Subject: balancing robot for the autumn range

We supply a chain of toy shops that reviews its suppliers every year and counts returns against them. For the coming range we need a self-balancing two-wheeled toy robot for children from five years, 100,000 a year. It has a head, two arms and hands that can hold things. It plays on indoor floors.

It has to fit our shelf tray: no taller than 220 mm, no wider than 105 mm over the wheels. With its batteries it may weigh 450 g. It runs on ordinary AA cells for 3 hours, at 0.2 m/s or more, with at least 5 mm of air under the body while it leans. Switched off, it must stand on a level shelf by itself.

It obeys our existing infrared remote, which sends at 38 kHz, and turns toward it, so it must know whether the remote is to its left or right. It also notices obstacles ahead, records and replays a voice, and lights its eyes.

Each hand carries 15 g with the arm in any position. Our accessories have round handles of 10 mm with a collar. Our serving tray hooks into two slots at the sides of the waist, 2.4 mm wide and 7.4 mm high, with their tops about 80 mm above the floor.

Children will hold a wheel while it drives, twist the arms right round and turn the head, which should go at least 40 degrees each way. None of that may break it, nor may drops from 850 mm. EN 71-1 and EN 62115 apply: the batteries are reached only with a tool, and any fastener stays with its cover.

The maker is an injection moulder with hand assembly. Its moulds can take two slides at most, and it has no ultrasonic welding.

# The design

**What the floor and the child ask**

I plan for 370 g with cells, of which about 330 g tilts about the axle, its centre roughly 45 mm above it. Holding a 10 degree lean then takes 0.33 × 9.81 × 0.045 × sin 10° = 0.025 N·m from both wheels together. The child is harsher: 10 N on the tread of a 59 mm wheel is 0.30 N·m. A drop from 850 mm brings 0.37 × 9.81 × 0.85 = 3.1 J.

**Four cells between two wheels**

Four AA cells give 6 V. Laid flat in one layer below the axle, they need a tray about 60 mm deep. With its floor 6.4 mm up, its corners would come within a millimetre of the floor at 12 degrees of lean. I stack them in two pairs instead, one before and one behind the drive, at 23 and 37.5 mm height. Their mass then lies almost level with the axle at 29.5 mm. The door below is V-shaped, 6.4 mm up in the middle and rising to both ends, so its air gap stays near 6.4 mm at 12 degrees.

**Two motors in 105 mm**

Each wheel has its own brushed size 130 motor. End to end, the two 25 mm bodies push the width over the wheels to at least 115 mm. Side by side they overlap: their shafts lie 15.4 mm apart for bodies 15.1 mm across the flats, and the robot is under 93 mm wide over the wheels.

Four stages of module 0.5 spur gears, 34/10, 34/11, 34/11 and 40/11, make 118 to 1. At an assumed 66% efficiency, 0.7 mN·m at the motor gives 0.05 N·m at the wheel. The motor driver's 0.57 A limit gives about 0.14 N·m. Floor grip ends sooner: half the weight, 1.8 N, at a friction of 1 and a radius of 29.5 mm is 0.054 N·m. Unloaded, 12,500 rpm gives 106 rpm at the wheel. I expect 85 rpm on a level floor, 0.26 m/s.

The gears are moulded acetal. Cases and covers are nylon, because the 4 mm steel half shafts run directly in their greased bores. The tyre's middle overhangs the outer bearing by only 4 mm.

**A wheel that may be held**

A wheel fixed to its shaft would pass the child's 0.30 N·m into the last gears, which bear an estimated 0.27. So the ABS wheel turns on a notched nylon hub, and two acetal leaves in the wheel click over its 36 notches. I aim for slip at 0.19 N·m, above the drive's peak and below what the teeth bear.

**One seam from neck to mudguards**

Left and right shells would put a seam down the chest, and the shoulders' flanges could not be trapped in it. A front and a rear shell meet in the plane of the shoulder axes and the axle. Closing them traps both arms and grips the gear covers, and the tray's slots fall half into each shell without a slide. Walls are 1.6 mm ABS. Six screws close the torso from waist to shoulders, two sit in the rear mudguards, and four through the side walls tie both shells to the battery housing.

**Arms that stay where they are put**

Motors in the arms would need wires through joints that a child twists, so the arms are set by hand. The grip lies 75 mm from the shoulder. Level, the load is 0.015 × 9.81 × 0.075 plus about 0.007 N·m for the arm itself: 0.018 N·m. The shoulder swings endlessly in 20 degree steps, on a notched wheel and the same leaf as in the clutch, with an estimated 0.07 N·m. Spread and elbow hold by friction. Their halves are left 0.2 mm open at the seam, so the pivot screw squeezes the joint. The hand is PVC with a 10.6 mm bore for the handles.

**Head, eyes and infrared**

Chin and nape close round the neck. A soft foam ring, squeezed from 2 to 1.4 mm, gives friction, and stops at 45 degrees protect the leads. A smoked polycarbonate visor lets infrared through to the remote's receiver and hides the eye board. An emitter looks out of a 3 mm port in the chest, in a black sleeve, and its echo returns to the infrared receivers. Behind a milky window in the base, two more receivers share a black hood that shades the one further from the remote.

**Sensing, boards and leads**

The main board in the torso carries the gyro, controller, motor driver and voice memory. Two reflective sensors per drive count six windows in the first gear. That is 208 windows per wheel turn, or 0.22 mm of floor per count in quadrature. The 28 mm speaker sits behind slots in the belly. Power and motor leads rise through the waist, eight thin cores pass through the neck, and none crosses an arm joint. The sockets differ so that no plug does harm in another's place.

**Standing while off**

A folding leg would need a pivot and a latch. I use a loose plate, 1.6 mm thick, with feet 22 mm before and behind the axle; at 15 mm they would not hold the robot with both loaded arms straight ahead. The middle belongs to the battery door, so the plate slides in beside one wheel, 1.2 mm clear of the tyre. It clicks in and is pulled out before driving.

**Moulds and bought parts**

At 100,000 a year all rigid plastic pieces are injection moulded, as are the TPE tyres. No mould needs more than two slides. Battery contacts are stamped from spring strip, half shafts are headed from wire, and the foam ring and eye film are die-cut. Motors, sensors, speaker, switches, gear pins and screws are bought. Apart from the door's, all screws are 2.3 mm thread-forming ones in three lengths. Visor, strap and window are cemented.

**Putting it together**

The drive is built first and set into the battery housing. The front shell lies on its face and takes window, speaker, emitter, receivers, chassis and arms. The rear shell with the main board closes it. The wheels are then pressed on, the head closes with two screws, and cells, door and stand follow. Since the wheels cover the four side screws and sit on a knurl, the body is not meant to be reopened at home.

**Check against the brief**

- Two slides, no ultrasonic welding: met, no mould needs more, and screws, press fits and glue join the pieces. Volume: press and assembly hours for 100,000 a year have to be worked out.
- Height: met, 200 mm of 220, and under 216 mm with an arm raised. Width over wheels: met, under 93 mm of 105.
- Mass: met on the estimate of 370 g, of 450.
- Speed: 0.26 m/s expected at 6 V. With the same 21 rpm lost to the load, 0.2 m/s needs 6 × 86/106 = 4.9 V. Whether the cells still give that after 3 hours is to be tested; if not, the gearing must change.
- Three hours: 2 W at 6 V draws 0.33 A, or 1 Ah; to be tested on alkaline cells.
- Air under the body: met, 6.4 mm against 5, with the stand removed.
- Standing while off: met, even with both loaded arms straight ahead. They shift the balance by about 9 mm, and midway between the wheels the support reaches 22 × 37/66 = 12.3 mm. Feet at 15 mm would give only 15 × 37/66 = 8.4 mm.
- Remote, its direction, obstacles, voice and eyes: provided for; ranges to be tested.
- Balancing: 2 × 0.05 N·m covers the 0.025 of a 10 degree lean, but the program for it isn't part of this design and has to be written and tried.
- 15 g in any arm position: the shoulder's swing suffices on paper, 0.07 against 0.018 N·m. Spread and elbow aren't shown to: the screw torque that holds them, also after creep, has to be worked out and tested. Missed with a hand turned over: a 10 mm handle is loose in the 10.6 mm bore and drops out. For release, the bore must be narrower than the handle, so that thumb and fingers clamp it; how much narrower has to be tested with 15 g hanging, and a child of five must still get the handle in. The model doesn't have this change yet: its bore is still 10.6 mm. Size of tray slots: met, 2.4 by 7.4 mm, tops at 80.2 mm.
- Head turn: met, 45 degrees each way against 40.
- Held wheels, twisted arms and a head forced against its stops: to be tested, above all the clutch's slip torque.
- Drops and both standards: to be tested. The door needs a screwdriver and its screw is captive.

Weak spots that stay open: an arm hanging straight would reach down to 44 mm, below the wheel's top, so it must be spread or bent there, and spread again to pass the head. As a child will twist it round straight, it must get a stop that keeps it spread; a shorter arm would still hit the head. The wheel sensors' signal may swing by only 0.16 V, so they go to analogue inputs and must be measured before release. The stand is a small loose part, which rules out children under three; the pack must say so.

design.py (build123d, millimetres) builds the pieces and their assembly, and ends with product, the parts list, where each made piece names the folder of its shop programs. Its other words: bodies: what moves as one, the first standing still; joins: how the copies of a body hold; joints: a tree, each at 0 in the pose drawn; stops: copies that meet at the end of a range; couples: gears, screws, belts and cables; rolls: how it runs on the floor; cables: drawn only; order: each copy with the way it comes from, and how far; show: about six seconds of the product at work; along: threaded on before the wire is fixed; bends: pressed aside as the other moves; yearly: how many are made in a year; spec: the ratings, loads, sizes and flows of such a product; drives: what moves each axis; tools: tool points with their payload; balances: it walks, flies, swims or balances. Part 1 of 3:

FILE: design.py
"""Two-wheeled self-balancing toy robot. It looks along -y, its left hand lies at +x, the axle over the origin."""
import math
from functools import cache

from build123d import *


WALL = 1.6
THIN_WALL = 1.2  # gear cases and battery wells
DRAFT, LEAST_DRAFT, FINE_DRAFT = 1, 0.7, 0.55  # degrees on ribs, posts and bores
SHUT_DRAFT = 3  # degrees on the edges of a notch, where the halves of a mould shut on each other
CORNER_R, THIN_CORNER_R, ROOT_R = WALL / 2, THIN_WALL / 2, WALL / 4  # in the inside corners of walls, of thin walls, and at the roots of ribs and bosses
X, Y, Z = Vector(1, 0, 0), Vector(0, 1, 0), Vector(0, 0, 1)
FRONT = Plane.XZ  # sketches in x and z, extruded toward the robot's front
SIDE = Plane.YZ  # sketches in y and z, extruded toward its left
HANGING = Plane((0, 0, 0), x_dir=(0, 1, 0), z_dir=(0, 0, -1))  # sections in y and x, down an arm

# Sections of the sculpted shells: station, from and to across, from and to in depth, depth of the widest line, fullness on either side of it
HEAD = [(149.3, -9, 9, -9, 8, 0.3, 2, 2), (151.2, -16.6, 16.6, -17.5, 15, -0.2, 2.1, 2.1), (154.6, -23.7, 23.7, -23, 20.6, -1, 2.1, 2.1),
        (159.6, -30.4, 30.4, -27.6, 26, -2.8, 2.2, 2.1), (166, -35.2, 35.2, -30.2, 31.2, -4.9, 2.2, 2.3), (174, -36.8, 36.8, -30.9, 34.6, -5.5, 2.2, 2.6),
        (182, -35.6, 35.6, -29.6, 34, -5, 2.2, 2.7), (189, -32, 32, -25.8, 32.6, -2, 2.3, 2.8), (194, -26.6, 26.6, -20.6, 29, 1, 2.3, 2.7),
        (197.4, -19.2, 19.2, -14, 22.5, 2.5, 2.2, 2.4), (199.3, -11, 11, -7, 14, 3, 2.1, 2.1), (200, -3, 3, 0, 6, 3, 2, 2)]
CREASE = (135, -29.7, 29.7, -20.6, 21.2, 0, 3.3, 4)  # where the chest turns into the shoulders
CHEST = [(78, -27.1, 27.1, -20.9, 22.7, 0, 3.8, 5), (89.5, -29.5, 29.5, -21.9, 23.1, 0, 3.8, 5), (101, -31.8, 31.8, -22.9, 23.4, 0, 3.6, 5),
         (112.5, -33.2, 33.2, -23.5, 23.5, 0, 3.5, 4.8), (124, -32.5, 32.5, -22.9, 23.1, 0, 3.4, 4.5), CREASE]
YOKE = [CREASE, (139.5, -27.6, 27.6, -18.5, 19.2, 0, 3.1, 3.3), (143.4, -24.4, 24.4, -16.6, 17.2, 0, 2.8, 2.8), (146.2, -20, 20, -15, 15.2, 0, 2.4, 2.4), (147.5, -13, 13, -12.4, 12.4, 0, 2, 2)]
WAIST = [(57, -21, 21, -16.6, 20.6, 0, 3.8, 5), (71, -23.8, 23.8, -18.4, 20.9, 0, 3.8, 5), (84, -26.4, 26.4, -20, 21.2, 0, 3.8, 5), (97, -28.6, 28.6, -21, 21.5, 0, 3.8, 5)]
TRUNK = [*WAIST[:3], (98, -30, 30, -21.4, 22.6, 0, 3.7, 5), *CHEST[3:], *YOKE[1:]]  # the inside runs smoothly past the chest plate's edge
SOCKET = [(22, -13.8, 13.8, 114.4, 142.2, 129, 3, 2.4), (35, -12, 12, 116.2, 139.8, 129, 3, 2.4)]
CAP = [(-10.5, -12, 12, -14.2, 10, 1, 4, 2.6), (-5.5, -12.7, 12.7, -14.5, 10.7, 1, 4, 2.6), (0, -12.8, 12.8, -14.1, 10.5, 1, 4, 2.6), (4.5, -12.4, 12.4, -12.7, 9.2, 0.5, 3.8, 2.6),
       (8, -11.4, 11.4, -10.2, 6.6, -0.5, 3.4, 2.7), (10.1, -9.4, 9.4, -7.4, 3.2, -2, 3, 2.8), (10.9, -6, 6, -5, 0, -2.5, 2.5, 2.5)]
FOREARM_SEAM = -5.6
FOREARM = [(down, y0, y1, x0, x1, FOREARM_SEAM, 2.6, 4.4) for down, y0, y1, x0, x1 in (
    (-7, -1, 2.4, -8.6, 8.4), (-5.8, -3.8, 6.6, -9.8, 9.4), (-2.5, -6.4, 10.8, -10.6, 10.2), (2.5, -8, 13.2, -11, 10.7), (9, -8.7, 13.4, -10.9, 10.9),
    (16.5, -8.9, 12, -10.2, 10.5), (24, -8.7, 10, -9.2, 9.6), (32, -8, 7.6, -8, 8))]
PALM = [(-41.5, -6.5, 9, -8.7, 8.7, 0, 3, 3), (-38.8, -7.6, 9.2, -9, 9, 0, 3, 3), (-35.5, -7.9, 8.6, -8.8, 8.8, 0, 3.2, 3.2), (-32.5, -7.4, 7, -7.8, 7.8, 0, 3.2, 3.2), (-30.9, -5.8, 5.2, -6, 6, 0, 3, 3)]
FINGERS = [(-50.6, -4, 0.5, -4.4, 4.4, 0, 3, 3), (-49.6, -6.5, 3.6, -6.9, 6.9, 0, 3, 3), (-47, -8, 6.4, -8.2, 8.2, 0, 3, 3), (-43.5, -8.4, 7.9, -8.4, 8.4, 0, 3, 3), (-40, -8.4, 8.3, -8.2, 8.2, 0, 3, 3)]
THUMB = [(-46.2, -8, -5.6, -4.2, 4.2, 0, 3, 3), (-45, -9.3, -4.8, -6, 6, 0, 3.4, 3.4), (-42, -10.2, -4.4, -6.7, 6.7, 0, 3.6, 3.6), (-38.5, -9.6, -3.6, -6.6, 6.6, 0, 3.6, 3.6), (-35, -7, -3, -5.6, 5.6, 0, 3.2, 3.2)]

# Axes
AXLE_Z = 29.5
SHOULDER_X, SHOULDER_Z = 41.6, 130
UPPER_ARM = 35
WRIST_Y, WRIST_Z = -0.6, -30.7  # from the elbow
POSE = {"Left": (-42, 34, 77, 0), "Right": (58, 2, 48, -14)}  # swing forward, spread outward, elbow, wrist
SPREAD_RANGE, ELBOW_RANGE, NECK_TURN = (0, 80), (-2, 99), 45

# Thread-forming screws of 2.3 mm and their bosses
SCREW_D, PILOT_D, CLEAR_D, HEAD_ROOM_D, BOSS_D = 2.3, 1.84, 2.5, 4.8, 4.8
TUBE_D = HEAD_ROOM_D + 2 * THIN_WALL
SHORT_SCREW, SCREW, LONG_SCREW = 6, 8, 12

# Body
DRUM_Z, DRUM_R = 30, 36.3
MUDGUARD = [(19.5, DRUM_R), (24.4, 37.9), (26, 37.8), (27.6, 36.6), (35, 34.3), (43, 32.1)]  # x, radius
LIP_X, LIP_LEAN, LIP_BEVEL = 42.1, {-1: 3.6, 1: 2.2}, 0.8  # a mudguard's lip at the seam, and how it draws in toward the front and the rear
MUDGUARD_SCREW = (29, 61.4, 6.5)  # x, z, and y of its head, in a well of the rear shell
SKIRT_Z = 17.5
FRONT_HEM = [(25, SKIRT_Z), (38, 21.2), (43, 26.5)]  # x, z of the mudguards' lower edge
REAR_HEM = [(25, SKIRT_Z), (31, 19.2), (33, 24), (43, 30)]
CHEEK_X = (29.1, 30.3)  # side walls behind the wheels
BASE_SCREW_Y, BASE_SCREW_Z = 12.7, 22.1  # through the cheeks of both shells into the battery housing
PANEL = [(-8, 70.6), (-18, 69.5), (-23.4, 65.2), (-27.4, 58), (-29.6, 46)]  # y, z along the raised panel
WINDOW_AT, WINDOW_TILT, WINDOW_SIZE, WINDOW_TAPER = (0, *PANEL[3]), 20, (27.6, 17.2), 25  # the middle of the panel is a piece of its own
BACK_PLATE = [(56, 20, 19.8), (81.6, 24.6, 17.6)]  # z, half width, y of its corners
BREAST_EDGE = [(13.5, 93.4), (15.5, 91.6), (21, 81.6), (26, 73)]  # x, z of the notch in the chest plate
BREAST_Z = 80.5
SOCKET_X, SOCKET_Z = 32, 113  # the flat on which a shoulder turns, and its lower end
PORT_Z, PORT_D, PORT_Y = 135.6, 3, -14.2
PORT_PAD = [(7.2, -21.1, 133), (5.4, -20.3, 137.8)], [(9.4, -18.4, 132.4), (6.8, -17.6, 139.4)]  # corners of its face and its foot
SLEEVE_D, SLEEVE_Y = 5.9, (-12.2, -17.4)
BELLY_SLOTS = [(88.7, 8.4), (84.2, 14.4)]  # z, length
SIDE_SLOT = (72.8, 80.2, 2.4)  # from z, to z, width
NECK_D, NECK_SEAT_D = 28, 23
NECK_FLANGE_R = {-1: 17.6, 1: 14.5}  # the ends of the wider front half stop the head
CHIN_Z = 150.9  # where the head meets the neck
NECK_SHOULDER_Z, HEAD_FLOOR_Z, NECK_FLANGE_Z = 152.5, 154, 155.4
NECK_RING_D, NECK_RING_T = 22.4, 2  # soft foam, squeezed by 30% between floor and flange: 10 N, and 0.1 N m to turn the head
BODY_SCREWS = [(16.4, 67.4, -6), (23.5, 99, -6), (14.5, 139.2, -5)]  # x, z, y where the halves meet
SPEAKER_Y, SPEAKER_Z, SPEAKER_SCREW_X = -16, 90, 17
MAIN_BOARD_Y, MAIN_BOARD_Z, MAIN_BOARD_SIZE = 16.3, 107, (38, 54)  # its back face and its middle
MAIN_BOARD_HOLES = [(x, z) for x in (-15, 15) for z in (-16, 16)]
BOARD_T = 1.2
POWER_SWITCH_AT, SWITCH_LUGS = (12, -3.2), 8.2  # on the main board
MAIN_SOCKETS = {"battery": (15, -9.3, 90), "left drive": (11.5, -23, 0), "right drive": (-11.5, -24.1, 180), "tracker": (15, 4.4, 90),
                "head": (0, 23.4, 0), "emitter": (-13.3, 23.4, 0), "speaker": (13.3, 23.4, 0)}  # x, y and angle on the board
JST_SIZES = {"PH": (2, 6), "EH": (2.5, 6), "ZH": (1.5, 4.5)}  # pitch and height of JST's series
JST_SERIES = {"battery": "EH", "emitter": "ZH"}  # the rest are PH, so that no two-pole plug fits another's socket
TRACKER_Y, TRACKER_Z = -19.2, 55  # front face of the board behind the window
TRACKER = [(21.2, -5.4), (21.2, 1), (15, 1), (13.8, 2.2), (13.8, 5), (10.4, 8.4)]  # x and z from its middle
TRACKER_SCREW, TRACKER_PADS = (18.4, -2.4), [(x, 6.7) for x in (-4.2, -1.4, 1.4, 4.2)]
RECEIVER_X, HOOD_HALF, HOOD_PEG_X = 3.5, (10.5, 5.3), 11.8

# Head
EAR_Y, EAR_Z = -5.6, 174.3
EAR_FLANGE_D, EAR_BASE_D, EAR_KNOB_D = 18.4, 16.4, 11.6
EAR_X = (31.4, 32.6, 35.9, 38.6)  # back, flange, base, knob
STRAP_TOP, STRAP_BOTTOM = 176.8, 171.6
BROW = [(4.7, 180.5), (8.6, 185.2), (11.4, 185.7), (14.4, 185.7), (17.4, 185.2), (19.8, 184.3), (21.8, 183), (23.4, 181.2), (26.4, STRAP_TOP)]  # x, z along the visor's upper edge
SMILE = [(0, 161.7), (5, 161.8), (9.6, 162.2), (13.7, 163), (17.8, 164.4), (21.3, 166.3), (24.2, 168.8), (26.4, STRAP_BOTTOM)]
BEVEL = (0.8, 0.55)  # width and depth, round the visor and along the strap
HEAD_SCREW_X, HEAD_SCREW_Z, COLLAR_D = 22, 161.5, 4
LUG_Y = (-3.2, -1.6)  # the crown's lugs, which the screws clamp between chin and nape
HEAD_PIN_X, HEAD_PIN_Z, HEAD_PIN_D = 27.8, 166.1, 2  # they carry the eye board, and press into the nape
EYE_X, EYE_Z = 11.7, 175.2
EYE_BOARD_Y, EYE_TUBE_D, EYE_TUBE_L = -3.6, 15, 14  # the board's back face, which puts the record switch on the ears' axis
EYE_BOARD = [(24.5, 158), (26.8, 160), (30.4, 164.6), (30.4, 181.8), (25, 186)]  # x, z
EYE_RECEIVER_Z = -8  # from the eyes
EYE_SOCKETS = {"head": (0, -13.5, 0), "microphone": (0, 6.5, 0)}  # on the board's back
BAFFLE_PEG_X, BAFFLE_PEG_Z = 17.5, 183
BUTTON_TRAVEL, BUTTON_REACH = 0.3, 2.75  # the plunger bears on the post inside the left ear
BUTTON_ROOM = 0.8  # from that post to the board's edge
MICROPHONE_Y, MICROPHONE_Z = 26, 165

# Arms
ARM_HALF_X, ARM_HALF_Y, BARREL_HALF = 6.3, 7, 6.5
PIVOT_D, PIVOT_PLAY = 5, 0.15
SQUEEZE = 0.2  # seams of caps and forearms stay open, so that their screws press on the joints
ARM_POCKETS = [(-13.9, -3.9), (-21.3, -15.1), (-27.6, -22.5)]
ELBOW_WEB, ELBOW_LUG_X = 1.2, -4.5  # two webs across the barrel's groove, and the ends of the cover's lugs that they stop on
CAP_FACE_X = SOCKET_X + 0.2 - SHOULDER_X
STUB_D, STUB_FLANGE_D, STUB_HEX = 12, 15.4, 4.8
STAR_X, STAR_R, STAR_TEETH, STAR_NOTCH, STAR_PHASE = (24.3, 28.4), 7.8, 18, 0.85, -2  # detent wheel
LEAF_X, LEAF_T, LEAF_HALF, LEAF_NOSE, LEAF_PRELOAD = (24.4, 27.9), 1.3, 13, 2.95, 0.2
LEAF_Z = SHOULDER_Z - STAR_R + STAR_NOTCH + LEAF_PRELOAD - LEAF_NOSE
WRIST_SCREW_Z, WRIST_D, WRIST_FLANGE_D = -25.2, 7, 9
GRIP_X, GRIP_Z, GRIP_D = -0.6, -40.4, 10.6

# Wheels
TYRE_D, RIM_D, TYRE_RIBS = 59, 50.6, 144
TYRE_X, TYRE_STRETCH = (31.3, 43), 0.55  # the bore is drawn as moulded and the tread as fitted
DOME = [(46.3, 0), (45.5, 13), (43, RIM_D / 2)]  # x, radius
SPOKES, SPOKE_PHASE = 5, {"Left": 13, "Right": -12}
SHAFT_D, SHAFT_X = 4, (11, 42.5)
SHAFT_END_D, SHAFT_STEP_X = 3.8, 35.5  # thinner deep in the hub, so that its knurl passes the bearing

# Slip clutch in each wheel: two detent leaves on a notched hub. It holds the drive's peak of 0.14 N m and slips at 0.19; the last gears bear 0.27
HUB_D, HUB_X = 7, (33.4, 42.1)  # its gate mark stays clear of the wheel
CLUTCH_X = (35, 36.4, 40.2)  # the cover's back, its face, the floor of the leaves' seats
CLUTCH_R, CLUTCH_TEETH, CLUTCH_NOTCH, CLUTCH_PRELOAD = 11, 36, 0.65, 0.3
CLUTCH_LEAF_R = CLUTCH_R - CLUTCH_NOTCH - CLUTCH_PRELOAD + LEAF_NOSE
CLUTCH_SEAT, CLUTCH_SCREW_R, CLUTCH_COVER_R = 11.5, 15.5, 19  # half the leaves' span; radii

# Gear train of the left wheel, in y and z; the right one is the same, turned about z. 118 to 1
MODULE, SHIFT, BACKLASH = 0.5, 0.3, 0.05
MOTOR_TEETH, WHEEL_TEETH, PINION_TEETH, OUTPUT_TEETH = 10, 34, 11, 40
MOTOR_Y, MOTOR_X, MOTOR_PINION_D = -7.7, 13.6, 6  # the pinion is topped, so that it passes the seat of the motor's boss
OUTPUT_AT = Vector(0, AXLE_Z)
PIN_A = OUTPUT_AT + Vector(0, MODULE * (PINION_TEETH + OUTPUT_TEETH) / 2).rotate(Axis.Z, 13)
PIN_B = PIN_A + Vector(MODULE * (PINION_TEETH + WHEEL_TEETH) / 2, 0).rotate(Axis.Z, 50)
MOTOR_AT = Vector(MOTOR_Y, PIN_A.Y + math.sqrt((MODULE * (MOTOR_TEETH + WHEEL_TEETH) / 2) ** 2 - (MOTOR_Y - PIN_A.X) ** 2))
CHAMBERS = [(OUTPUT_AT, 21.6), (PIN_A, 18.5), (PIN_B, 18.5), (MOTOR_AT, 7.6)]
CASE_X = (14.6, 16, 22, 26.7, 28)  # back, floor, joint, ceiling, top
COVER_STEP = 2.8  # the cover is lower over the second gear, where the mudguard's screw passes
GEAR_X, GEAR_STEP, GEAR_FACE, GEAR_LENGTH, THRUST_RING = 16.4, 2.4, 1.9, 4.7, 0.3
PIN_D, PIN_X, PIN_L = 2, 14.6, 13
COVER_SCREWS = [(-7.2, 59.6), (10.5, 39.4)]
CASE_POST_Y, CASE_POST_Z = 7.2, 32.6
ENCODER_R, ENCODER_WINDOWS = 5.3, 6
ENCODER_GAP = 1
ENCODERS = [PIN_A + Vector(ENCODER_R, 0).rotate(Axis.Z, -45 - windows * 360 / ENCODER_WINDOWS) for windows in (0, 1.25)]  # in quadrature, which tells the direction
BEARING_D, STEADY_D, STEADY_Z = 7, 4, 56

# Battery: two wells, each with two AA cells (IEC LR6, 14.5 x 49.2 to 50.5) head to tail, one over the other
WELL_Y, CELL_Z, CELL_L = 22.5, (23, 37.5), 50.3
WELL_X, WELL_HALF = 27.35, 7.45  # at the eaves
HOUSING_X, HOUSING_HALF, HOUSING_Z, LEDGE_Z, PARTING_Y = 28.55, 8.7, 16, 27, 19
EAVES_Z, RIDGE_Z, ROOF_Z, ROOF_HALF = 40.5, 45, 46.1, 3.5
WELL_ROOM, GABLE_R = [(HOUSING_Z, WELL_HALF + 0.24), (EAVES_Z, WELL_HALF), (RIDGE_Z, 3.1)], 1.2  # z, half width; the radius at eaves and ridge
RIBBON_T, RIBBON_W = 0.12, 8
CONTACT_T, CONTACT_BEND = 0.3, 1.2  # spring strip, and the inner radius of its bends
BLADE, WING, TAB, BARB, SLOT_PLAY = 2.7, 3.8, 1.3, 0.09, 0.05  # half widths of a contact, and what its barbs and slots add to them
CONTACT_X, PLUS_X = 27.05, (26.5, 24.8)  # faces of the strips in the end walls' slots, and of the plus contacts of the lower and the upper cell
CELL_PRELOAD = 1.9  # of the leaves at the minus poles; it also takes up the play of their slots
GUARD, GUARD_PROUD = (2.9, 5.2), 0.5  # ribs beside the plus contacts, which keep the flat end of a reversed cell off them
BRIDGE_ROOT_Z, LOWER_SLOT_Z, UPPER_SLOT_Z = 28, (34.5, 38.5), (RIDGE_Z, 48)
LOWER_TAB_Z, UPPER_TAB_Z = 43.5, 50.5
DOOR = [(29.8, HOUSING_Z), (29.8, 14.9), (25, 13.7), (6, 7.2), (0, 6.4)]  # y, z
DOOR_X, DOOR_LEAN, DOOR_FLOOR, DOOR_RIB_X, DOOR_BOSS_D = 27.2, 9, 1.5, (3.4, 12.6), 7.9
INSERT_Z = 22.2  # set in from above, so that the door's screw draws it onto a shoulder
STAND_X, STAND_HALF, STAND_PAD_HALF, STAND_PLAY, STAND_SOCKET_Z = (-30.1, -28.5), 22.4, 15.4, 0.05, 10.5  # the pad is shorter than the stand, so that it ends inside the wheel's rim
STAND_RAIL, STAND_RAIL_HALF, STAND_RAIL_Z = 0.55, 5, 12  # how far it enters the stand's groove, half its length, its top
STAND_BARB, STAND_FINGER = 0.5, (10, 1.4)  # the catch, and length and height of its finger: 4 N to slide it out


# ---------------------------------------------------------------- shapes that the pieces share

def slope(degrees):
    return math.tan(math.radians(degrees))


def section(station, u0, u1, v0, v1, widest, low, high, seam):
    """One closed outline. Its fullness is 2 for an ellipse and 5 for nearly a rectangle; it stays curved at its widest line, where a mould parts."""
    points = []
    for k in range(28):
        s, c = seam * math.sin(k * math.tau / 28), seam * math.cos(k * math.tau / 28)
        full, depth = (high, v1 - widest) if c > 0 else (low, widest - v0)
        bend, reach = 2 + (full - 2) * 0.4, 1.0
        for _ in range(30):
            reach /= (abs(reach * s) ** full + abs(reach * c) ** bend) ** (1 / full)
        points.append(Vector((u0 + u1) / 2 + (u1 - u0) / 2 * reach * s, widest + depth * reach * c, station))
    return Wire([Edge.make_spline(points, periodic=True, parameters=list(range(29)))])


def skin(rows, wall=0.0, at=Plane.XY, ends=(1, 1), seam=1):
    """A smooth solid through the sections; with a wall, the room inside it. An end that is 0 keeps its station; the surface closes on the side that seam names."""
    columns = list(zip(*rows))
    spans = [(rows[0][0], rows[-1][0], *ends), (min(columns[1]), max(columns[2]), 1, 1), (min(columns[3]), max(columns[4]), 1, 1)]

    def inside(value, low, high, first, last):
        return value + wall * (first * (high - value) - last * (value - low)) / (high - low)

    return Solid.make_loft([at * section(*(inside(v, *spans[k]) for v, k in zip(row, (0, 1, 1, 2, 2))), *row[5:], seam) for row in rows])


def both_sides(points):
    """Half an outline, followed by its mirror image."""
    return [*points, *((-u, v) for u, v in reversed(points) if u)]


def peg(start, way, d, length, draft=DRAFT):
    """A post or core pin, d across at its start, that narrows along its way; with a negative draft it widens."""
    plane = Plane(Vector(start), x_dir=way.cross(Vector(3, 4, 6)), z_dir=way)
    return Solid.make_cone(d / 2, d / 2 - length * slope(draft), length, plane) if draft else Solid.make_cylinder(d / 2, length, plane)


def pilot(start, way, depth):
    """The hole in which a screw forms its thread."""
    return peg(start, way, PILOT_D, depth, LEAST_DRAFT)


def faceted(rings):
    """A solid with flat sides through polygons of as many corners each."""
    sides = [[a[k - 1], a[k], b[k], b[k - 1]] for a, b in zip(rings, rings[1:]) for k in range(len(a))]
    return Solid(Shell([Face(Wire.make_polygon(corners)) for corners in (rings[0], rings[-1], *sides)])).fix()


def grown(points, by):
    """A polygon with its sides moved outward."""
    turn = math.copysign(by, by * sum(a[0] * b[1] - a[1] * b[0] for a, b in zip(points, [*points[1:], points[0]])))
    corners, moved = [Vector(u, v) for u, v in points], []
    for before, corner, after in zip([corners[-1], *corners], corners, [*corners[1:], corners[0]]):
        a, b = (corner - before).cross(Z).normalized(), (after - corner).cross(Z).normalized()
        moved.append(tuple(corner + (a + b) * (turn / (1 + a.dot(b))))[:2])
    return moved


def prism(points, plane, length, draft=0.0):
    """A polygon pushed along its plane's normal (against it for a negative length), narrowing by the draft."""
    rings = (points, 0), (grown(points, -abs(length) * slope(draft)), length)
    return faceted([[plane.from_local_coords((u, v, w)) for u, v in ring] for ring, w in rings])


def rib(u0, u1, v0, v1, plane, length, draft=DRAFT):
    return prism([(u0, v0), (u1, v0), (u1, v1), (u0, v1)], plane, length, draft)


def block(x0, x1, y0, y1, z0, z1):
    return Solid.make_box(abs(x1 - x0), abs(y1 - y0), abs(z1 - z0), Plane((min(x0, x1), min(y0, y1), min(z0, z1))))


def turned(profile, origin=(0, 0, 0), way=Z):
    """A profile of (station, radius) revolved about the line through origin. A third number rounds that corner."""
    origin, out = Vector(origin), -Z if abs(way.Z) < 0.5 else X
    corners = [(origin + way * s + out * r, fillets) for s, r, *fillets in profile]
    face = Face(Wire.make_polygon([corner for corner, _ in corners]))
    for corner, fillets in corners:
        if fillets:
            face = face.fillet_2d(*fillets, face.vertices().sort_by_distance(corner)[:1])
    return Solid.revolve(face, 360, Axis(origin, way))


def sharp_edges(shape, sense):
    """The edges at which faces meet sharply: inside corners (1), or outside ones (-1), which a room leaves as inside corners."""
    normals, sharp = {}, ShapeList()
    for face in shape.faces():
        for edge in face.edges():
            normal = face.normal_at(edge @ 0.5)
            if edge in normals and sense * normal.cross(edge % 0.5).dot(normals[edge]) > 0.05:
                sharp.append(edge)
            normals[edge] = normal
    return sharp


def below(edges, axis):
    """The edges of a pocket, without those of its mouth, which lies furthest along the axis."""
    return [edge for level in edges.group_by(axis)[:-1] for edge in level]


def pair(*shapes):
    """Features of the left side, and their twins on the right."""
    return [*shapes, *(shape.mirror(Plane.YZ) for shape in shapes)]


def at_y(y):
    return FRONT.offset(-y)


def at_x(x):
    return SIDE.offset(x)


def at_z(z):
    return Plane.XY.offset(z)


# ---------------------------------------------------------------- body shells

def chest_plate(side):
    """Chest and shoulders, down to the edge where they step in to the waist."""
    with BuildPart() as plate:
        add([skin(CHEST, seam=-side), skin(YOKE, seam=-side)])
        add(prism(both_sides([(40, 70), (40, BREAST_Z + 0.6), (0, BREAST_Z)]), at_x(-45), 90), mode=Mode.SUBTRACT)
        add(prism(both_sides(BREAST_EDGE), at_y(-8), 20, -1), mode=Mode.SUBTRACT)
    return plate.part


def panel(wall):
    """All that lies behind the raised panel's face, or a wall further in."""
    with BuildPart() as solid:
        with BuildSketch(at_x(-30)):
            with BuildLine():
                ridge = [(y + wall * abs(y) / 30, z - wall * (z - 46) / 24) for y, z in PANEL]
                Spline(*ridge[1:])
                Polyline(ridge[-1], (ridge[0][0], 46), ridge[0], ridge[1])
            make_face()
        extrude(amount=60, dir=X)
    return solid.part


def across(corners, radius=0.0):
    """An outline through its left corners and their twins, with its lowest two rounded."""
    outline = Wire.make_polygon([Vector(s * x, y, z) for s, half in ((1, corners), (-1, corners[::-1])) for x, y, z in half])
    return outline.fillet_2d(radius, outline.vertices().group_by(Axis.Z)[0]) if radius else outline


def drum(wall):
    """The base: a drum round the axle with flared mudguards, a recessed chin, and the raised panel in its scoop."""
    profile = [(x, r - wall * 1.03) for x, r in MUDGUARD]
    profile.append((profile[-1][0], 0))
    chin = [(15.2, -34.4, 22.6), (24.4, -32.1, 13)], [(21, -39.4, 33.4), (33.8, -34.5, 13)], [(22, -45, 34.4), (34.8, -45, 13)]
    scoop = [(15.4, -17, 64), (15.4, -28.6, 48.6)], [(24, -27, 70), (24, -46, 42.4)]
    with BuildPart() as base:
        add(turned([*((-x, r) for x, r in reversed(profile)), *profile], (0, 0, DRUM_Z), X))
        for recess, rise, radii in ((chin, 0.3, (0, 0, 0)), (scoop, -0.9, (4 + wall, 12 + wall))):
            rings = [across([(x + wall * 0.7, y + wall, z + wall * rise) for x, y, z in ring], radius) for ring, radius in zip(recess, radii)]
            add(Solid.make_loft(rings, ruled=True), mode=Mode.SUBTRACT)
        add(panel(wall) & prism(both_sides([(15 - wall, -38), (26.4 - wall, -3)]), at_z(40), 33, 7))
    return base.part


def trim(side):
    """What stands out of a shell's skin: the pad round the port, or the plate on the back of the waist."""
    back = [[(x + 0.1, 5, z), (x - 0.1, y, z), (x - 7, 21.5, z)] for z, x, y in BACK_PLATE]
    return Solid.make_loft([across(ring) for ring in (PORT_PAD if side < 0 else back)], ruled=True)


@cache
def torso(side, wall=0.0):
    """Chest, waist and base in one, for the front (-1) or rear (1) shell; with a wall, the room inside them."""
    face, low = SOCKET_X - wall, SOCKET_Z - wall / 3
    with BuildPart() as body:
        add(skin(TRUNK, wall, ends=(0, 1), seam=-side) if wall else [chest_plate(side), skin(WAIST, seam=-side), trim(side)])
        add(drum(wall))
        add(pair(skin(SOCKET, wall, SIDE, (0, 0))))
        add([shape for way in (30, -30) for shape in pair(prism([(face, 150), (face, low), (face + 4, low - 6), (face + 4, 150)], FRONT, way, -DRAFT))], mode=Mode.SUBTRACT)
    return body.part


def body_features(side):
    """What both body shells carry inside, from the joint face toward their own wall: cheeks, shelves, and the seats of the detent leaves. side is -1 at the front, 1 at the rear."""
    deep = -side * 42
    cheek = rib(*CHEEK_X, 5, 72, at_y(-side * 2), deep, -FINE_DRAFT)
    keeper = rib(STAR_X[0] - 1.5, STAR_X[0] - 0.3, LEAF_Z + 1.5, 125, at_y(side * 2), deep, -LEAST_DRAFT)
    leaf_seat = rib(LEAF_X[0] - 1.3, 31, LEAF_Z - 1.4, LEAF_Z + LEAF_T + 1.7, at_y(side * (LEAF_HALF - 2)), deep, -DRAFT)
    shelves = [rib(-19, 19, LEDGE_Z + low, LEDGE_Z + high, at_y(side * 31.6), -side * 8, -DRAFT) for low, high in ((-1.65, -0.15), (1.55, 3.05))]
    return pair(cheek), shelves, pair(keeper, leaf_seat)


def roots(room, side, features):
    """The edges of a shell's room along which these features leave the wall."""
    return [edge for edge in sharp_edges(room, -1) if (edge @ 0.5).Y * side > 0 and any(feature.distance_to(edge @ 0.5) < 0.01 for feature in features)]


def body_notches():
    """Where the shells' joint opens: a slot for the tray's hook, and the bore of the shoulder."""
    low, high, width = SIDE_SLOT
    slot = rib(-width / 2, width / 2, low, high - width / 2, at_x(20), 9, 0) + peg((20, 0, high - width / 2), X, width, 9, 0)
    return pair(slot, peg((29, 0, SHOULDER_Z), X, STUB_D + 0.2, 30, 0))


def beyond_lips(side):
    lean = slope(LIP_LEAN[side])
    return pair(prism([(LIP_X + 2 * lean, -side * 2), (LIP_X - 50 * lean, side * 50), (60, side * 50), (60, -side * 2)], at_z(-10), 80))


def lip_bevels(side):
    edge = MUDGUARD[-1][1] + 0.25 - LIP_BEVEL
    way = X.rotate(Axis.Z, side * LIP_LEAN[side])
    return pair(turned([(0.5, edge - 0.5), (-3, edge + 3), (0.5, edge + 3)], Vector(LIP_X, 0, DRUM_Z) - way.cross(Z) * side * 0.4, way))


@cache
def lap(side):
    """The seam is lapped along chest and mudguards: tongues on the front shell (-1), rebates in the rear one (1)."""
    inside = (torso(side, WALL) & Face.make_rect(120, 340, FRONT)).faces().sort_by(SortBy.AREA)[-1]
    near, far, more = (0.05, 0.75, 0) if side < 0 else (-0.3, 0.83, 0.2)
    bands = [(Pos(way * far) * inside - Pos(way * near) * inside) & block(x0 - more, x1 + more, -1, 1, z0 - more, z1 + more)
             for way, (x0, x1, z0, z1) in ((X, (20, 40, 84, 109)), (Z, (33, 39.5, 55, 70)))]
    return pair(*(Solid.extrude(Pos(0, -0.2, 0) * band.face(), Y * (1.2 + more)) for band in bands))


def base_screw_holes(side):
    return pair(peg((CHEEK_X[0] - 0.5, side * BASE_SCREW_Y, BASE_SCREW_Z), X, CLEAR_D, 2.5, 0))


def body_shell(side, standing, merged, holes):
    """standing: bosses that stand free on the wall, and are rounded at their roots; merged: those that run into a corner or into one another."""
    cheeks, shelves, leaf_seats = body_features(side)
    hem = FRONT_HEM if side < 0 else REAR_HEM
    seat, flange = NECK_SEAT_D / 2, NECK_FLANGE_R[side]
    neck = [(144, 0), (144, NECK_D / 2), (NECK_SHOULDER_Z - 0.15, NECK_D / 2), (NECK_SHOULDER_Z, seat, ROOT_R), (NECK_FLANGE_Z - 0.08, seat, ROOT_R), (NECK_FLANGE_Z + 0.12, flange),
            (NECK_FLANGE_Z + 1.68, flange), (NECK_FLANGE_Z + 1.8, seat - 2), (NECK_FLANGE_Z + 1.8, 0)]
    throat = [(142, 0), (142, NECK_D / 2 - WALL), (NECK_SHOULDER_Z - 2.6, NECK_D / 2 - WALL, CORNER_R), (NECK_SHOULDER_Z - 1.2, seat - WALL), (160, seat - WALL), (160, 0)]
    leaf_slot = rib(LEAF_X[0] - 0.1, LEAF_X[1] + 0.1, LEAF_Z, LEAF_Z + LEAF_T + 0.2, at_y(side * 9), -side * (LEAF_HALF + 0.05 - 9), 0)
    bores = [peg((26, 0, z), X, d - 0.04, 7, 0) for z, d in ((AXLE_Z, BEARING_D), (STEADY_Z, STEADY_D))]
    with BuildPart() as room:
        add([torso(side, WALL), turned(throat).rotate(Axis.Z, -side * 90)])
        add(block(-60, 60, -side, -side * 60, -20, 170), mode=Mode.SUBTRACT)
        fillet([edge for edge in sharp_edges(room.part, -1) if edge.center().Y * side > 1 and edge.center().Z > SOCKET_Z + 1 and SOCKET_X - 3 < abs(edge.center().X) < SOCKET_X], CORNER_R)
        for features, radius in ((cheeks, CORNER_R), (shelves, ROOT_R), (standing, ROOT_R)):
            add(features, mode=Mode.SUBTRACT)
            fillet(roots(room.part, side, features), radius)
        add(leaf_seats + merged, mode=Mode.SUBTRACT)
    with BuildPart() as shell:
        add([torso(side), turned(neck).rotate(Axis.Z, -side * 90)])
        add(block(-60, 60, 0, -side * 60, -20, 170), mode=Mode.SUBTRACT)
        add(prism(both_sides([*hem, (50, hem[-1][1]), (50, -20)]), at_y(side * 45), side * 46, -LEAST_DRAFT).moved(Pos(0, 0, -0.2)), mode=Mode.SUBTRACT)
        add(room.part, mode=Mode.SUBTRACT)
        add(body_notches() + beyond_lips(side) + pair(leaf_slot, *bores) + base_screw_holes(side) + holes, mode=Mode.SUBTRACT)
        add(lip_bevels(side), mode=Mode.SUBTRACT)
        add(lap(side), mode=Mode.ADD if side < 0 else Mode.SUBTRACT)
    return shell.part


def window_seat(less=0.0):
    """The tapered opening in the raised panel."""
    plane = Plane(WINDOW_AT, x_dir=X, z_dir=(-Y).rotate(Axis.X, -WINDOW_TILT))
    rings = [(w, w * slope(WINDOW_TAPER) - less) for w in (1, -4.5)]
    with BuildPart() as seat:
        for w, more in rings:
            with BuildSketch(plane.offset(w)):
                RectangleRounded(*(size + 2 * more for size in WINDOW_SIZE), 3.5 + more)
        loft(ruled=True)
    return seat.part


def make_body_front():
    posts, bosses = [peg((x, y + 1.2, z), -Y, BOSS_D, 22, -DRAFT) for x, z, y in BODY_SCREWS], []
    pilots = [pilot((x, y + 1.2, z), -Y, 9) for x, z, y in BODY_SCREWS]
    for x, y, z, depth in ((SPEAKER_SCREW_X, SPEAKER_Y + 5, SPEAKER_Z, 7.2), (TRACKER_SCREW[0], TRACKER_Y, TRACKER_Z + TRACKER_SCREW[1], 5.5)):
        bosses.append(peg((x, y, z), -Y, BOSS_D, 12, -DRAFT))
        pilots.append(pilot((x, y, z), -Y, depth))
    x, z, y = MUDGUARD_SCREW
    bosses.append(peg((x, 1, z), -Y, BOSS_D - 0.2, 25, -FINE_DRAFT))
    pilots.append(pilot((x, 0, z), -Y, LONG_SCREW - y + 0.7))
    speaker_ring = turned([(-25, 12.8), (SPEAKER_Y + 1.2, 13), (SPEAKER_Y + 1.2, 15.2), (-25, 15.4)], (0, 0, SPEAKER_Z), Y)
    speaker_seat = turned([(SPEAKER_Y, 0), (SPEAKER_Y, 14.1), (SPEAKER_Y + 1.2, 14.2), (SPEAKER_Y + 1.2, 0)], (0, 0, SPEAKER_Z), Y)
    port_tube = peg((0, PORT_Y, PORT_Z), -Y, SLEEVE_D + 2.4, 10, -DRAFT)
    port = peg((0, SLEEVE_Y[1], PORT_Z), Y, SLEEVE_D + 0.05, PORT_Y - SLEEVE_Y[1], -DRAFT), peg((0, SLEEVE_Y[1] + 0.1, PORT_Z), -Y, PORT_D + 0.1, 8, -DRAFT)
    with BuildPart() as slots:
        with BuildSketch(at_y(-17.5)):
            for z, length in BELLY_SLOTS:
                with Locations((0, z)):
                    SlotOverall(length, 1.3)
        extrude(amount=6)
    return body_shell(-1, [*pair(*posts), speaker_ring, port_tube], pair(*bosses), [*pair(*pilots), speaker_seat, *port, *slots.solids(), window_seat()])


def make_tracker_window():
    """White to the eye and clear to infrared; its tapered edge is cemented into the panel."""
    with BuildPart() as window:
        add(window_seat(0.03) & panel(0))
        add(panel(WALL), mode=Mode.SUBTRACT)
    return window.part


def make_tracker_hood():
    """A black cell round each receiver. The bar on their divider covers half of each, and all of it once the remote is 25 degrees to the other side."""
    (wide, high), board = HOOD_HALF, at_y(TRACKER_Y).shift_origin((0, TRACKER_Y, TRACKER_Z))
    cell = rib(THIN_WALL / 2, wide - THIN_WALL, THIN_WALL - high, high - THIN_WALL, board, 9)
    with BuildPart() as hood:
        add(rib(-wide, wide, -high, high, board, 9) & panel(WALL + 0.15))
        add(pair(peg((HOOD_PEG_X - 0.3, TRACKER_Y, TRACKER_Z), -Y, 3.6, 2), peg((HOOD_PEG_X, TRACKER_Y, TRACKER_Z), Y, 1.9, BOARD_T, 2)))
        add(pair(cell & panel(WALL + 0.15 + THIN_WALL)), mode=Mode.SUBTRACT)
        add(pair(cell & rib(RECEIVER_X - 0.1, wide, -high - 1, high + 1, board, 9)), mode=Mode.SUBTRACT)
    return hood.part


def make_emitter_sleeve():
    """A black cup that keeps the emitter's light out of the body; the emitter is pulsed with 14 mA, 17 mW."""
    length = SLEEVE_Y[0] - SLEEVE_Y[1]
    with BuildPart() as sleeve:
        add(peg((0, 0, length), -Z, SLEEVE_D, length, -DRAFT))
        add([peg((0, 0, 1), Z, 3.85, length, -LEAST_DRAFT), *pair(peg((1.25, 0, 0), Z, 1, 1, 0))], mode=Mode.SUBTRACT)
    return sleeve.part


def make_body_rear():
    posts = [(x, MAIN_BOARD_Y, MAIN_BOARD_Z + z) for x, z in MAIN_BOARD_HOLES]
    switch_x, switch_z = POWER_SWITCH_AT[0], MAIN_BOARD_Z + POWER_SWITCH_AT[1]
    switch_slot = rib(switch_x - 2.5, switch_x + 2.5, switch_z - 1.5, switch_z + 1.5, at_y(20), -6, 0)
    tubes = [peg((x, 0, z), Y, TUBE_D + 0.2, 25, -LEAST_DRAFT) for x, z, y in BODY_SCREWS]
    wells = [peg((x, -0.5, z), Y, HEAD_ROOM_D + 0.1, 28, -LEAST_DRAFT) for x, z, y in BODY_SCREWS]
    x, z, y = MUDGUARD_SCREW
    bosses = [peg((x, -1, z), Y, BOSS_D - 0.2, y, -FINE_DRAFT), peg((x, y - WALL, z), Y, HEAD_ROOM_D + 1.9, 22, -FINE_DRAFT)]
    wells += [peg((x, y, z), Y, HEAD_ROOM_D - 0.1, 24, -FINE_DRAFT), peg((x, y, z), -Y, CLEAR_D, y, -FINE_DRAFT)]
    r, seat = TUBE_D / 2, BOSS_D / 2 + 0.08
    tips = [turned([(0, r + 0.07), (y, r - 0.05), (y, seat + 0.2), (y + 0.2, seat), (y + 1.2, seat), (y + 1.2, CLEAR_D / 2), (y + 2.7, CLEAR_D / 2), (y + 2.7, HEAD_ROOM_D / 2 - 0.04), (0, HEAD_ROOM_D / 2 + 0.03)], (x, 0, z), Y)
            for x, z, y in BODY_SCREWS]
    with BuildPart() as shell:
        add(body_shell(1, [*pair(*tubes), *(peg(at, Y, BOSS_D, 9, -DRAFT) for at in posts)], pair(*bosses), [switch_slot, *pair(*wells), *(pilot(at, Y, 5.5) for at in posts)]))
        add(pair(*tips))
    return shell.part


def make_speaker_clamp():
    """A springy bar whose pad is drawn 0.4 into the speaker's magnet."""
    with BuildPart() as clamp:
        with BuildSketch():
            SlotCenterToCenter(2 * SPEAKER_SCREW_X, 6)
            with GridLocations(2 * SPEAKER_SCREW_X, 0, 2, 1):
                Circle(CLEAR_D / 2, mode=Mode.SUBTRACT)
        extrude(amount=WALL)
        add(peg((0, 0, 0), -Z, 4, 0.4, 20))
    return clamp.part


# ---------------------------------------------------------------- head

@cache
def head(wall=0.0, side=-1):
    return skin(HEAD, wall, seam=-side)


def head_seam(side):
    """All that lies before (-1) or behind (1) the slanted joint of chin and nape, which runs from the ears to the neck's axis."""
    return prism([(0, 120), (0, NECK_SHOULDER_Z + 0.4), (EAR_Y, EAR_Z - EAR_FLANGE_D / 2 + 1.6), (EAR_Y, 210), (side * 60, 210), (side * 60, 120)], at_x(-60), 120)


def ear_holes():
    return pair(peg((30.4, EAR_Y, EAR_Z), X, EAR_BASE_D + 0.3, 20, 0))


def crown_edges(more=0.0):
    """What lies below the crown: before the ears, and behind them."""
    brow = both_sides([*BROW, (50, STRAP_TOP), (50, 140)])
    return [prism(grown(brow, more), at_y(EAR_Y + 1), 42, LEAST_DRAFT), rib(-50, 50, 140, STRAP_TOP + more, at_y(EAR_Y), -54, LEAST_DRAFT)]


def on_head(start, way):
    """Where a line from inside leaves the head's skin, and the normal there."""
    return max(head().find_intersection_points(Axis(start, way)), key=lambda hit: hit[0].dot(way))


def bevel(edge, side, up):
    """Cuts the bevel along a shell's edge, from ear to ear round the face (-1) or the back (1). edge: its left half in x and z; up: 1 if the shell lies above it."""
    radius, (width, depth) = 33, BEVEL
    turns = [(math.atan2(x, side * (on_head((x, EAR_Y, z), side * Y)[0].Y - EAR_Y)), z) for x, z in edge]
    last, level = turns[-1]
    turns += [(last + (1.45 - last) * k / 5, level) for k in range(1, 6)]
    line = both_sides([(turn * radius, z) for turn, z in reversed(turns)])
    loop = [*line, (line[-1][0], level - up * 40), (line[0][0], level - up * 40)]

    def ring(over, out):
        hits = [on_head((0, EAR_Y, z), Vector(math.sin(u / radius), side * math.cos(u / radius), 0)) for u, z in grown(loop, over)[:len(line)]]
        return [at + normal * out for at, normal in hits]

    corners = ring(1.6 * width, 0.6 * depth), ring(-0.8 * width, -1.8 * depth), ring(-0.8 * width, 0.6 * depth)
    return Solid.make_loft([Wire.make_polygon(three) for three in zip(*corners)], ruled=True)


def strap_edge(z):
    return [(x, z) for x in (0, 6, 12, 17, 22, 26)]


def make_crown():
    front, back = LUG_Y
    tip = HEAD_SCREW_Z - 3.8
    rings = [[Vector(HEAD_SCREW_X + u * (3.2 + more), y, z) for u, y in ((-1, front - more), (1, front - more), (1, back + more), (-1, back + more))]
             for z, more in ((tip, -0.4), (tip + 1, -2.8 * slope(FINE_DRAFT)), (HEAD_SCREW_Z + 38, 38 * slope(FINE_DRAFT)))]
    with BuildPart() as crown:
        add(head())
        add(head(WALL), mode=Mode.SUBTRACT)
        for cutter in (*crown_edges(), ear_holes(), bevel(BROW, -1, 1), bevel(strap_edge(STRAP_TOP - 0.3), 1, 1)):
            add(cutter, mode=Mode.SUBTRACT)
        add([lug & head(WALL / 2) for lug in pair(faceted(rings))])
        add(pair(peg((HEAD_SCREW_X, -10, HEAD_SCREW_Z), Y, CLEAR_D, 10, 0)), mode=Mode.SUBTRACT)
    return crown.part


def bowl_edge(side):
    """What lies above chin or nape."""
    edge = SMILE if side < 0 else [(0, STRAP_BOTTOM)]
    return prism(both_sides([*edge, (50, STRAP_BOTTOM), (50, 210)])[side > 0:], at_y(EAR_Y - side), -side * 54, LEAST_DRAFT)

def neck_bore(side):
    """The stepped bore for the neck. Below the head it runs out in a cone, on which the mould shuts."""
    wide, narrow = NECK_D / 2 + 0.15, NECK_SEAT_D / 2 + 0.15
    bore = [(CHIN_Z - wide, 0), (CHIN_Z - 0.1, wide), (NECK_SHOULDER_Z - 0.16, wide), (NECK_SHOULDER_Z - 0.02, narrow + 0.25), (NECK_SHOULDER_Z + 0.25, narrow),
            (HEAD_FLOOR_Z - 0.5, narrow), (HEAD_FLOOR_Z + 0.3, narrow + 1), (157, narrow + 1), (157, 0)]
    return turned(bore).rotate(Axis.Z, -side * 90)


def lower_head(side, features, holes):
    """Chin or nape: a bowl whose floor closes round the neck, with a ramp at the seam that slides in under the neck ring."""
    floor = prism(both_sides([(45, 140), (45, HEAD_FLOOR_Z + 0.45), (2.6, HEAD_FLOOR_Z - 0.03), (0, HEAD_FLOOR_Z - 0.65)]), at_x(-45), 90).moved(Pos(0, -0.12, 0))
    with BuildPart() as room:
        add(head(WALL, side))
        add([floor, *features], mode=Mode.SUBTRACT)
    with BuildPart() as shell:
        add(head(0, side))
        add(turned([(140, 0), (140, 22), (CHIN_Z + 0.45, 22), (CHIN_Z - 0.8, 0)]).rotate(Axis.Z, -side * 90), mode=Mode.SUBTRACT)
        for cutter in (room.part, head_seam(-side), [bowl_edge(side), neck_bore(side)], ear_holes() + holes, bevel(SMILE if side < 0 else strap_edge(STRAP_BOTTOM + 0.3), side, -1)):
            add(cutter, mode=Mode.SUBTRACT)
    return shell.part


def make_chin():
    """The eye board slips over its collars and pins."""
    board = EYE_BOARD_Y - BOARD_T
    screw, pin = Vector(HEAD_SCREW_X, board, HEAD_SCREW_Z), Vector(HEAD_PIN_X, board, HEAD_PIN_Z)
    r = HEAD_PIN_D / 2
    with BuildPart() as chin:
        add(lower_head(-1, pair(peg(screw, -Y, BOSS_D + 0.2, 20, -DRAFT), peg(pin - Y * 1.5, -Y, 3.4, 16, -FINE_DRAFT)), []))
        add(pair(peg(screw - Y, Y, COLLAR_D, LUG_Y[0] - board + 1), turned([(-2, 0), (-2, 1.6), (0, 1.57), (0, r), (3.3, r), (3.8, r - 0.3), (3.8, 0)], pin, Y)))
        add(pair(pilot((HEAD_SCREW_X, LUG_Y[0], HEAD_SCREW_Z), -Y, 9.5)), mode=Mode.SUBTRACT)
    return chin.part


def make_nape():
    x, y, z = HEAD_SCREW_X, LUG_Y[1], HEAD_SCREW_Z
    pin = Vector(HEAD_PIN_X, EYE_BOARD_Y, HEAD_PIN_Z)
    posts = peg((x, y + 0.4, z), Y, TUBE_D, 30, -LEAST_DRAFT), peg((x, y, z), Y, BOSS_D, 1, -DRAFT), peg(pin, Y, HEAD_PIN_D + 2.2, 27, -FINE_DRAFT)
    near = (NECK_FLANGE_R[1] + 0.5) * math.sin(math.radians(NECK_TURN))
    stop = rib(near, near + 1.9, 150, NECK_FLANGE_Z + 1.7, at_y(9), -25, -DRAFT) - block(0, 30, -30, 0, 140, 170).rotate(Axis.Z, NECK_TURN)
    pocket = peg((0, MICROPHONE_Y - 2.7, MICROPHONE_Z), Y, 8.4, 14, -DRAFT)
    corner = Vector((HEAD_PIN_D - 0.04) / math.sqrt(3), 0)  # a hexagon grips the round pin on six lines
    socket = prism([tuple(Vector(HEAD_PIN_X, HEAD_PIN_Z) + corner.rotate(Axis.Z, 60 * k))[:2] for k in range(6)], at_y(EYE_BOARD_Y), -2.9, FINE_DRAFT)
    holes = [peg((0, MICROPHONE_Y - 2.7, MICROPHONE_Z), Y, 6.1, 2.7, 0), peg((0, MICROPHONE_Y - 1, MICROPHONE_Z), Y, 3, 9),
             *pair(peg((x, y, z), Y, CLEAR_D, 2, 0), peg((x, y + WALL, z), Y, HEAD_ROOM_D, 30, -LEAST_DRAFT), socket)]
    return lower_head(1, [*pair(*posts, stop), pocket], holes)


def make_neck_ring():
    """Friction washer, stretched onto the neck and drawn at its free size."""
    with BuildPart() as ring:
        with BuildSketch():
            Circle(NECK_FLANGE_R[1] + 0.1)
            Circle(NECK_RING_D / 2, mode=Mode.SUBTRACT)
        extrude(amount=NECK_RING_T)
    return ring.part


def ear_relief(side):
    """Room at a band's ends for the ears' flanges."""
    return block(-EAR_X[1] - 0.15, EAR_X[1] + 0.15, EAR_Y, EAR_Y + side * (EAR_FLANGE_D / 2 + 0.3), 160, 190)


def head_band(outline, side):
    """A strip of the head, set 0.4 below its skin, with a flange that lies behind the shells."""
    start, reach = EAR_Y + side * (EAR_BASE_D / 2 + 0.2), -side * 40
    with BuildPart() as band:
        add(head(WALL + 0.05, side) & prism(grown(outline, 1.4), at_y(start), reach, LEAST_DRAFT))
        add(head(0.4, side) & prism(grown(outline, -0.16), at_y(start), reach, LEAST_DRAFT))
        add(head(WALL + 1.35, side), mode=Mode.SUBTRACT)
        add(ear_relief(side), mode=Mode.SUBTRACT)
    return band.part


def make_visor():
    return head_band(both_sides([*BROW, (45, STRAP_TOP), (45, STRAP_BOTTOM), *SMILE[::-1]]), -1)


def make_rear_strap():
    return head_band(both_sides([(45, STRAP_TOP), (45, STRAP_BOTTOM)]), 1)


def make_ear():
    flange, base, knob = (x - EAR_X[0] for x in EAR_X[1:])
    with BuildPart() as ear:
        add(turned([(0, 0), (0, EAR_FLANGE_D / 2), (flange, EAR_FLANGE_D / 2), (flange, EAR_BASE_D / 2), (base - 0.8, EAR_BASE_D / 2 - 0.05), (base, EAR_BASE_D / 2 - 1),
                    (base, EAR_KNOB_D / 2), (knob - 0.6, EAR_KNOB_D / 2 - 0.1), (knob, EAR_KNOB_D / 2 - 0.8), (knob, 0)]))
        with BuildSketch(at_z(base)):
            with PolarLocations(EAR_KNOB_D / 2 + 0.9, 10):
                Circle(1.35)
        extrude(amount=4, mode=Mode.SUBTRACT)  # flutes
        add(turned([(0, 0), (0, 6.8), (base - 1.5, 6.7), (base - 1.5, 3.9), (knob - 1.5, 3.85), (knob - 1.5, 0)]), mode=Mode.SUBTRACT)
        add([rib(-u, u, -v, v, Plane.XY, knob - 1, -FINE_DRAFT) for u, v in ((1.9, 0.5), (0.5, 1.9))])  # a crossed post on the axis
    return ear.part


def receiver_hood(wall):
    return rib(-5.2 - wall, 5.2 + wall, EYE_RECEIVER_Z - 2.9 - wall, EYE_RECEIVER_Z + 2.9 + wall, Plane.XY, 9)


def make_eye_baffle():
    """Two black tubes that keep each eye's light to itself, and a hood that lets the receiver see only through the visor."""
    with BuildPart() as baffle:
        add([rib(-EYE_X, EYE_X, -0.6, 0.6, Plane.XY, 4), receiver_hood(1.1)])
        add(pair(peg((EYE_X, 0, 0), Z, EYE_TUBE_D, EYE_TUBE_L), peg((BAFFLE_PEG_X, BAFFLE_PEG_Z - EYE_Z, 0), Z, 4, 3), peg((BAFFLE_PEG_X - 1.2, BAFFLE_PEG_Z - EYE_Z - 1.6, 0), Z, 2.6, 3)))
        add(pair(peg((BAFFLE_PEG_X, BAFFLE_PEG_Z - EYE_Z, 0), -Z, 1.9, BOARD_T, 2)))
        add([*pair(peg((EYE_X, 0, 0), Z, EYE_TUBE_D - 2 * THIN_WALL, EYE_TUBE_L)), receiver_hood(0)], mode=Mode.SUBTRACT)
    return baffle.part


def make_eye_diffuser():
    """Milky film over the tubes."""
    with BuildPart() as film:
        with BuildSketch():
            SlotCenterToCenter(2 * EYE_X, EYE_TUBE_D - 0.4)
        extrude(amount=0.3)
    return film.part


# ---------------------------------------------------------------- arms: those of the left side, hanging, with x outward

def cap_skin(wall=0.0):
    face = CAP_FACE_X + wall
    return skin(CAP, wall, SIDE) & prism([(20, -20), (face + 0.25, -20), (face, 0), (face + 0.25, 20), (20, 20)], at_z(-20), 40)


def arm_slot(side):
    return rib(-ARM_HALF_X - 0.05, 20, -20, 4.8, at_y(side * (ARM_HALF_Y + 0.2)), side * 9, -SHUT_DRAFT)


def cap_seam(side):
    """The halves meet along the stub only."""
    return [block(CAP_FACE_X - 0.4, 30, -1, SQUEEZE, -30, 30)] if side > 0 else []


def shoulder_half(side):
    """Half a shoulder cap with half its stub, about the spread pivot; side is -1 at the front."""
    flange = SOCKET_X - WALL - 0.2 - SHOULDER_X
    stub = [(CAP_FACE_X + 1, 0), (CAP_FACE_X + 1, STUB_D / 2), (flange, STUB_D / 2), (flange - 0.15, STUB_FLANGE_D / 2), (flange - 1.2, STUB_FLANGE_D / 2), (flange - 1.8, 0)]
    hollow = [(-7, 0), (-7, STUB_D / 2 - WALL), (flange, STUB_D / 2 - WALL), (flange - 1, 2.6), (STAR_X[0] + 1.3 - SHOULDER_X, 2.6), (STAR_X[0] + 1.3 - SHOULDER_X, 0)]
    if side < 0:
        boss = turned([(-ARM_HALF_Y, 3.6), (-ARM_HALF_Y, 4.7), (-14, 4.8), (-14, 3.5)], way=Y), peg((0, -14, 0), Y, PIVOT_D + 0.16, 13, LEAST_DRAFT)
    else:
        boss = peg((0, ARM_HALF_Y, 0), Y, TUBE_D + 0.6, 7, -DRAFT),
    with BuildPart() as cap:
        add(cap_skin())
        add(turned(stub, way=X))
        with BuildSketch(at_x(STAR_X[0] - SHOULDER_X)):
            RegularPolygon(STUB_HEX, 6, rotation=30)
        extrude(amount=5)
        add(prism([(-20, -8), (STAR_X[0] - SHOULDER_X + 0.1, -8), (STAR_X[0] - SHOULDER_X, 0), (STAR_X[0] - SHOULDER_X + 0.1, 8), (-20, 8)], at_z(-8), 16), mode=Mode.SUBTRACT)
        add([cap_skin(1.5), turned(hollow, way=X)], mode=Mode.SUBTRACT)
        add(arm_slot(side), mode=Mode.SUBTRACT)
        add([feature & cap_skin(0.7) for feature in boss])
        add([block(-30, 30, 0, -side * 30, -30, 30), *cap_seam(side)], mode=Mode.SUBTRACT)
        if side < 0:
            add(peg((0, -2, 0), Y, PIVOT_D + 0.16 - 24 * slope(LEAST_DRAFT), 4, LEAST_DRAFT))
            add(pilot((0, 2, 0), -Y, 7), mode=Mode.SUBTRACT)
        else:
            add(peg((0, ARM_HALF_Y + 0.2, 0), -Y, PIVOT_D, ARM_HALF_Y - 2, LEAST_DRAFT))
            add([peg((0, 0, 0), Y, CLEAR_D, 10, 0), peg((0, ARM_HALF_Y + 1.5, 0), Y, HEAD_ROOM_D, 7, -DRAFT)], mode=Mode.SUBTRACT)
    return cap.part


@cache
def make_left_shoulder_front():
    return shoulder_half(-1)


@cache
def make_left_shoulder_rear():
    return shoulder_half(1)


def make_right_shoulder_front():
    return mirror(make_left_shoulder_front(), Plane.YZ)


def make_right_shoulder_rear():
    return mirror(make_left_shoulder_rear(), Plane.YZ)


def notched(radius, count, depth, start):
    """The face of a wheel with V-shaped notches."""
    with BuildSketch() as face:
        Circle(radius)
        with PolarLocations(radius - depth + 1, count, start_angle=start):
            RegularPolygon(1, 4, mode=Mode.SUBTRACT)
    return face.sketch


def make_detent_wheel():
    """Notched wheel, pressed on the shoulder's hexagon."""
    length = STAR_X[1] - STAR_X[0]
    with BuildPart() as wheel:
        with BuildSketch():
            add(notched(STAR_R, STAR_TEETH, STAR_NOTCH, STAR_PHASE - 90))
            RegularPolygon(STUB_HEX - 0.04, 6, rotation=30, mode=Mode.SUBTRACT)
        extrude(amount=length)
        chamfer(wheel.faces().sort_by(Axis.Z)[0].inner_wires()[0].edges() + wheel.faces().sort_by(Axis.Z)[-1].inner_wires()[0].edges(), 0.3)
    return wheel.part


def make_detent_leaf():
    """A beam on two supports whose nose is drawn into a notch by its preload, in the shoulders and in the wheels' clutches."""
    with BuildPart() as leaf:
        with BuildSketch():
            Polygon(*both_sides([(LEAF_HALF, 0), (LEAF_HALF, LEAF_T), (LEAF_NOSE - LEAF_T, LEAF_T), (0.15, LEAF_NOSE - 0.15)]), align=None)
        extrude(amount=LEAF_X[1] - LEAF_X[0], taper=LEAST_DRAFT)
    return leaf.part


def pivot_bore(middle, way):
    """Half a bore, from the arm's middle outward."""
    return peg(middle, way, PIVOT_D + PIVOT_PLAY, 30, -LEAST_DRAFT)


def make_upper_arm():
    lean = ARM_HALF_X * slope(DRAFT)
    with BuildPart() as pockets:
        for low, high in ARM_POCKETS:
            add([rib(s * 0.6, s * (ARM_HALF_Y - 1.4), low, high, at_x(-ARM_HALF_X), 2 * ARM_HALF_X - WALL) for s in (1, -1)])
        fillet(below(pockets.edges(), -Axis.X), CORNER_R)
    with BuildPart() as arm:
        with BuildSketch(at_z(ARM_HALF_X + 1)) as outline:
            Polygon((0, -ARM_HALF_Y), (ARM_HALF_X, lean - ARM_HALF_Y), (ARM_HALF_X, ARM_HALF_Y - lean), (0, ARM_HALF_Y), (-ARM_HALF_X, ARM_HALF_Y - lean), (-ARM_HALF_X, lean - ARM_HALF_Y), align=None)
            fillet(outline.vertices().group_by(Axis.X)[-1], 2.6)
            fillet(outline.vertices().group_by(Axis.X)[0], 0.6)
        extrude(amount=-(UPPER_ARM + ARM_HALF_X + 1))
        add(block(-9, 9, -9, 9, 0, 9) - peg((0, -9, 0), Y, 2 * ARM_HALF_X - 0.1, 18, 0), mode=Mode.SUBTRACT)  # round head
        barrel = ARM_HALF_Y + 0.08
        add(turned([(-BARREL_HALF, 0), (-BARREL_HALF, barrel - lean), (0, barrel), (BARREL_HALF, barrel - lean), (BARREL_HALF, 0)], (0, 0, -UPPER_ARM), X))
        groove = turned([(-7, 4), (-7, 5.8), (5, 5.65, THIN_CORNER_R), (5, 4.15, THIN_CORNER_R)], (0, 0, -UPPER_ARM), X)
        webs = rib(-ELBOW_WEB / 2, ELBOW_WEB / 2, -UPPER_ARM - barrel, -UPPER_ARM + barrel, at_x(-7), 2 * BARREL_HALF, -DRAFT)
        add([pockets.part, *(groove - webs).solids()], mode=Mode.SUBTRACT)
        add([pivot_bore(at, s * way) for at, way in (((0, 0, 0), Y), ((0, 0, -UPPER_ARM), X)) for s in (1, -1)], mode=Mode.SUBTRACT)
    return arm.part


def forearm_skin(side, wall=0.0):
    end = WRIST_Z + wall * 0.9
    rows = [(down, y0, y1 - wall * max(down - 9, 0) / 46, *rest) for down, y0, y1, *rest in FOREARM]  # keeps the wall even where the arm narrows
    return skin(rows, wall, HANGING, (1, 0), -side) & prism([(-20, end + 0.15), (FOREARM_SEAM, end), (20, end + 0.26), (20, 20), (-20, 20)], at_y(20), 40)
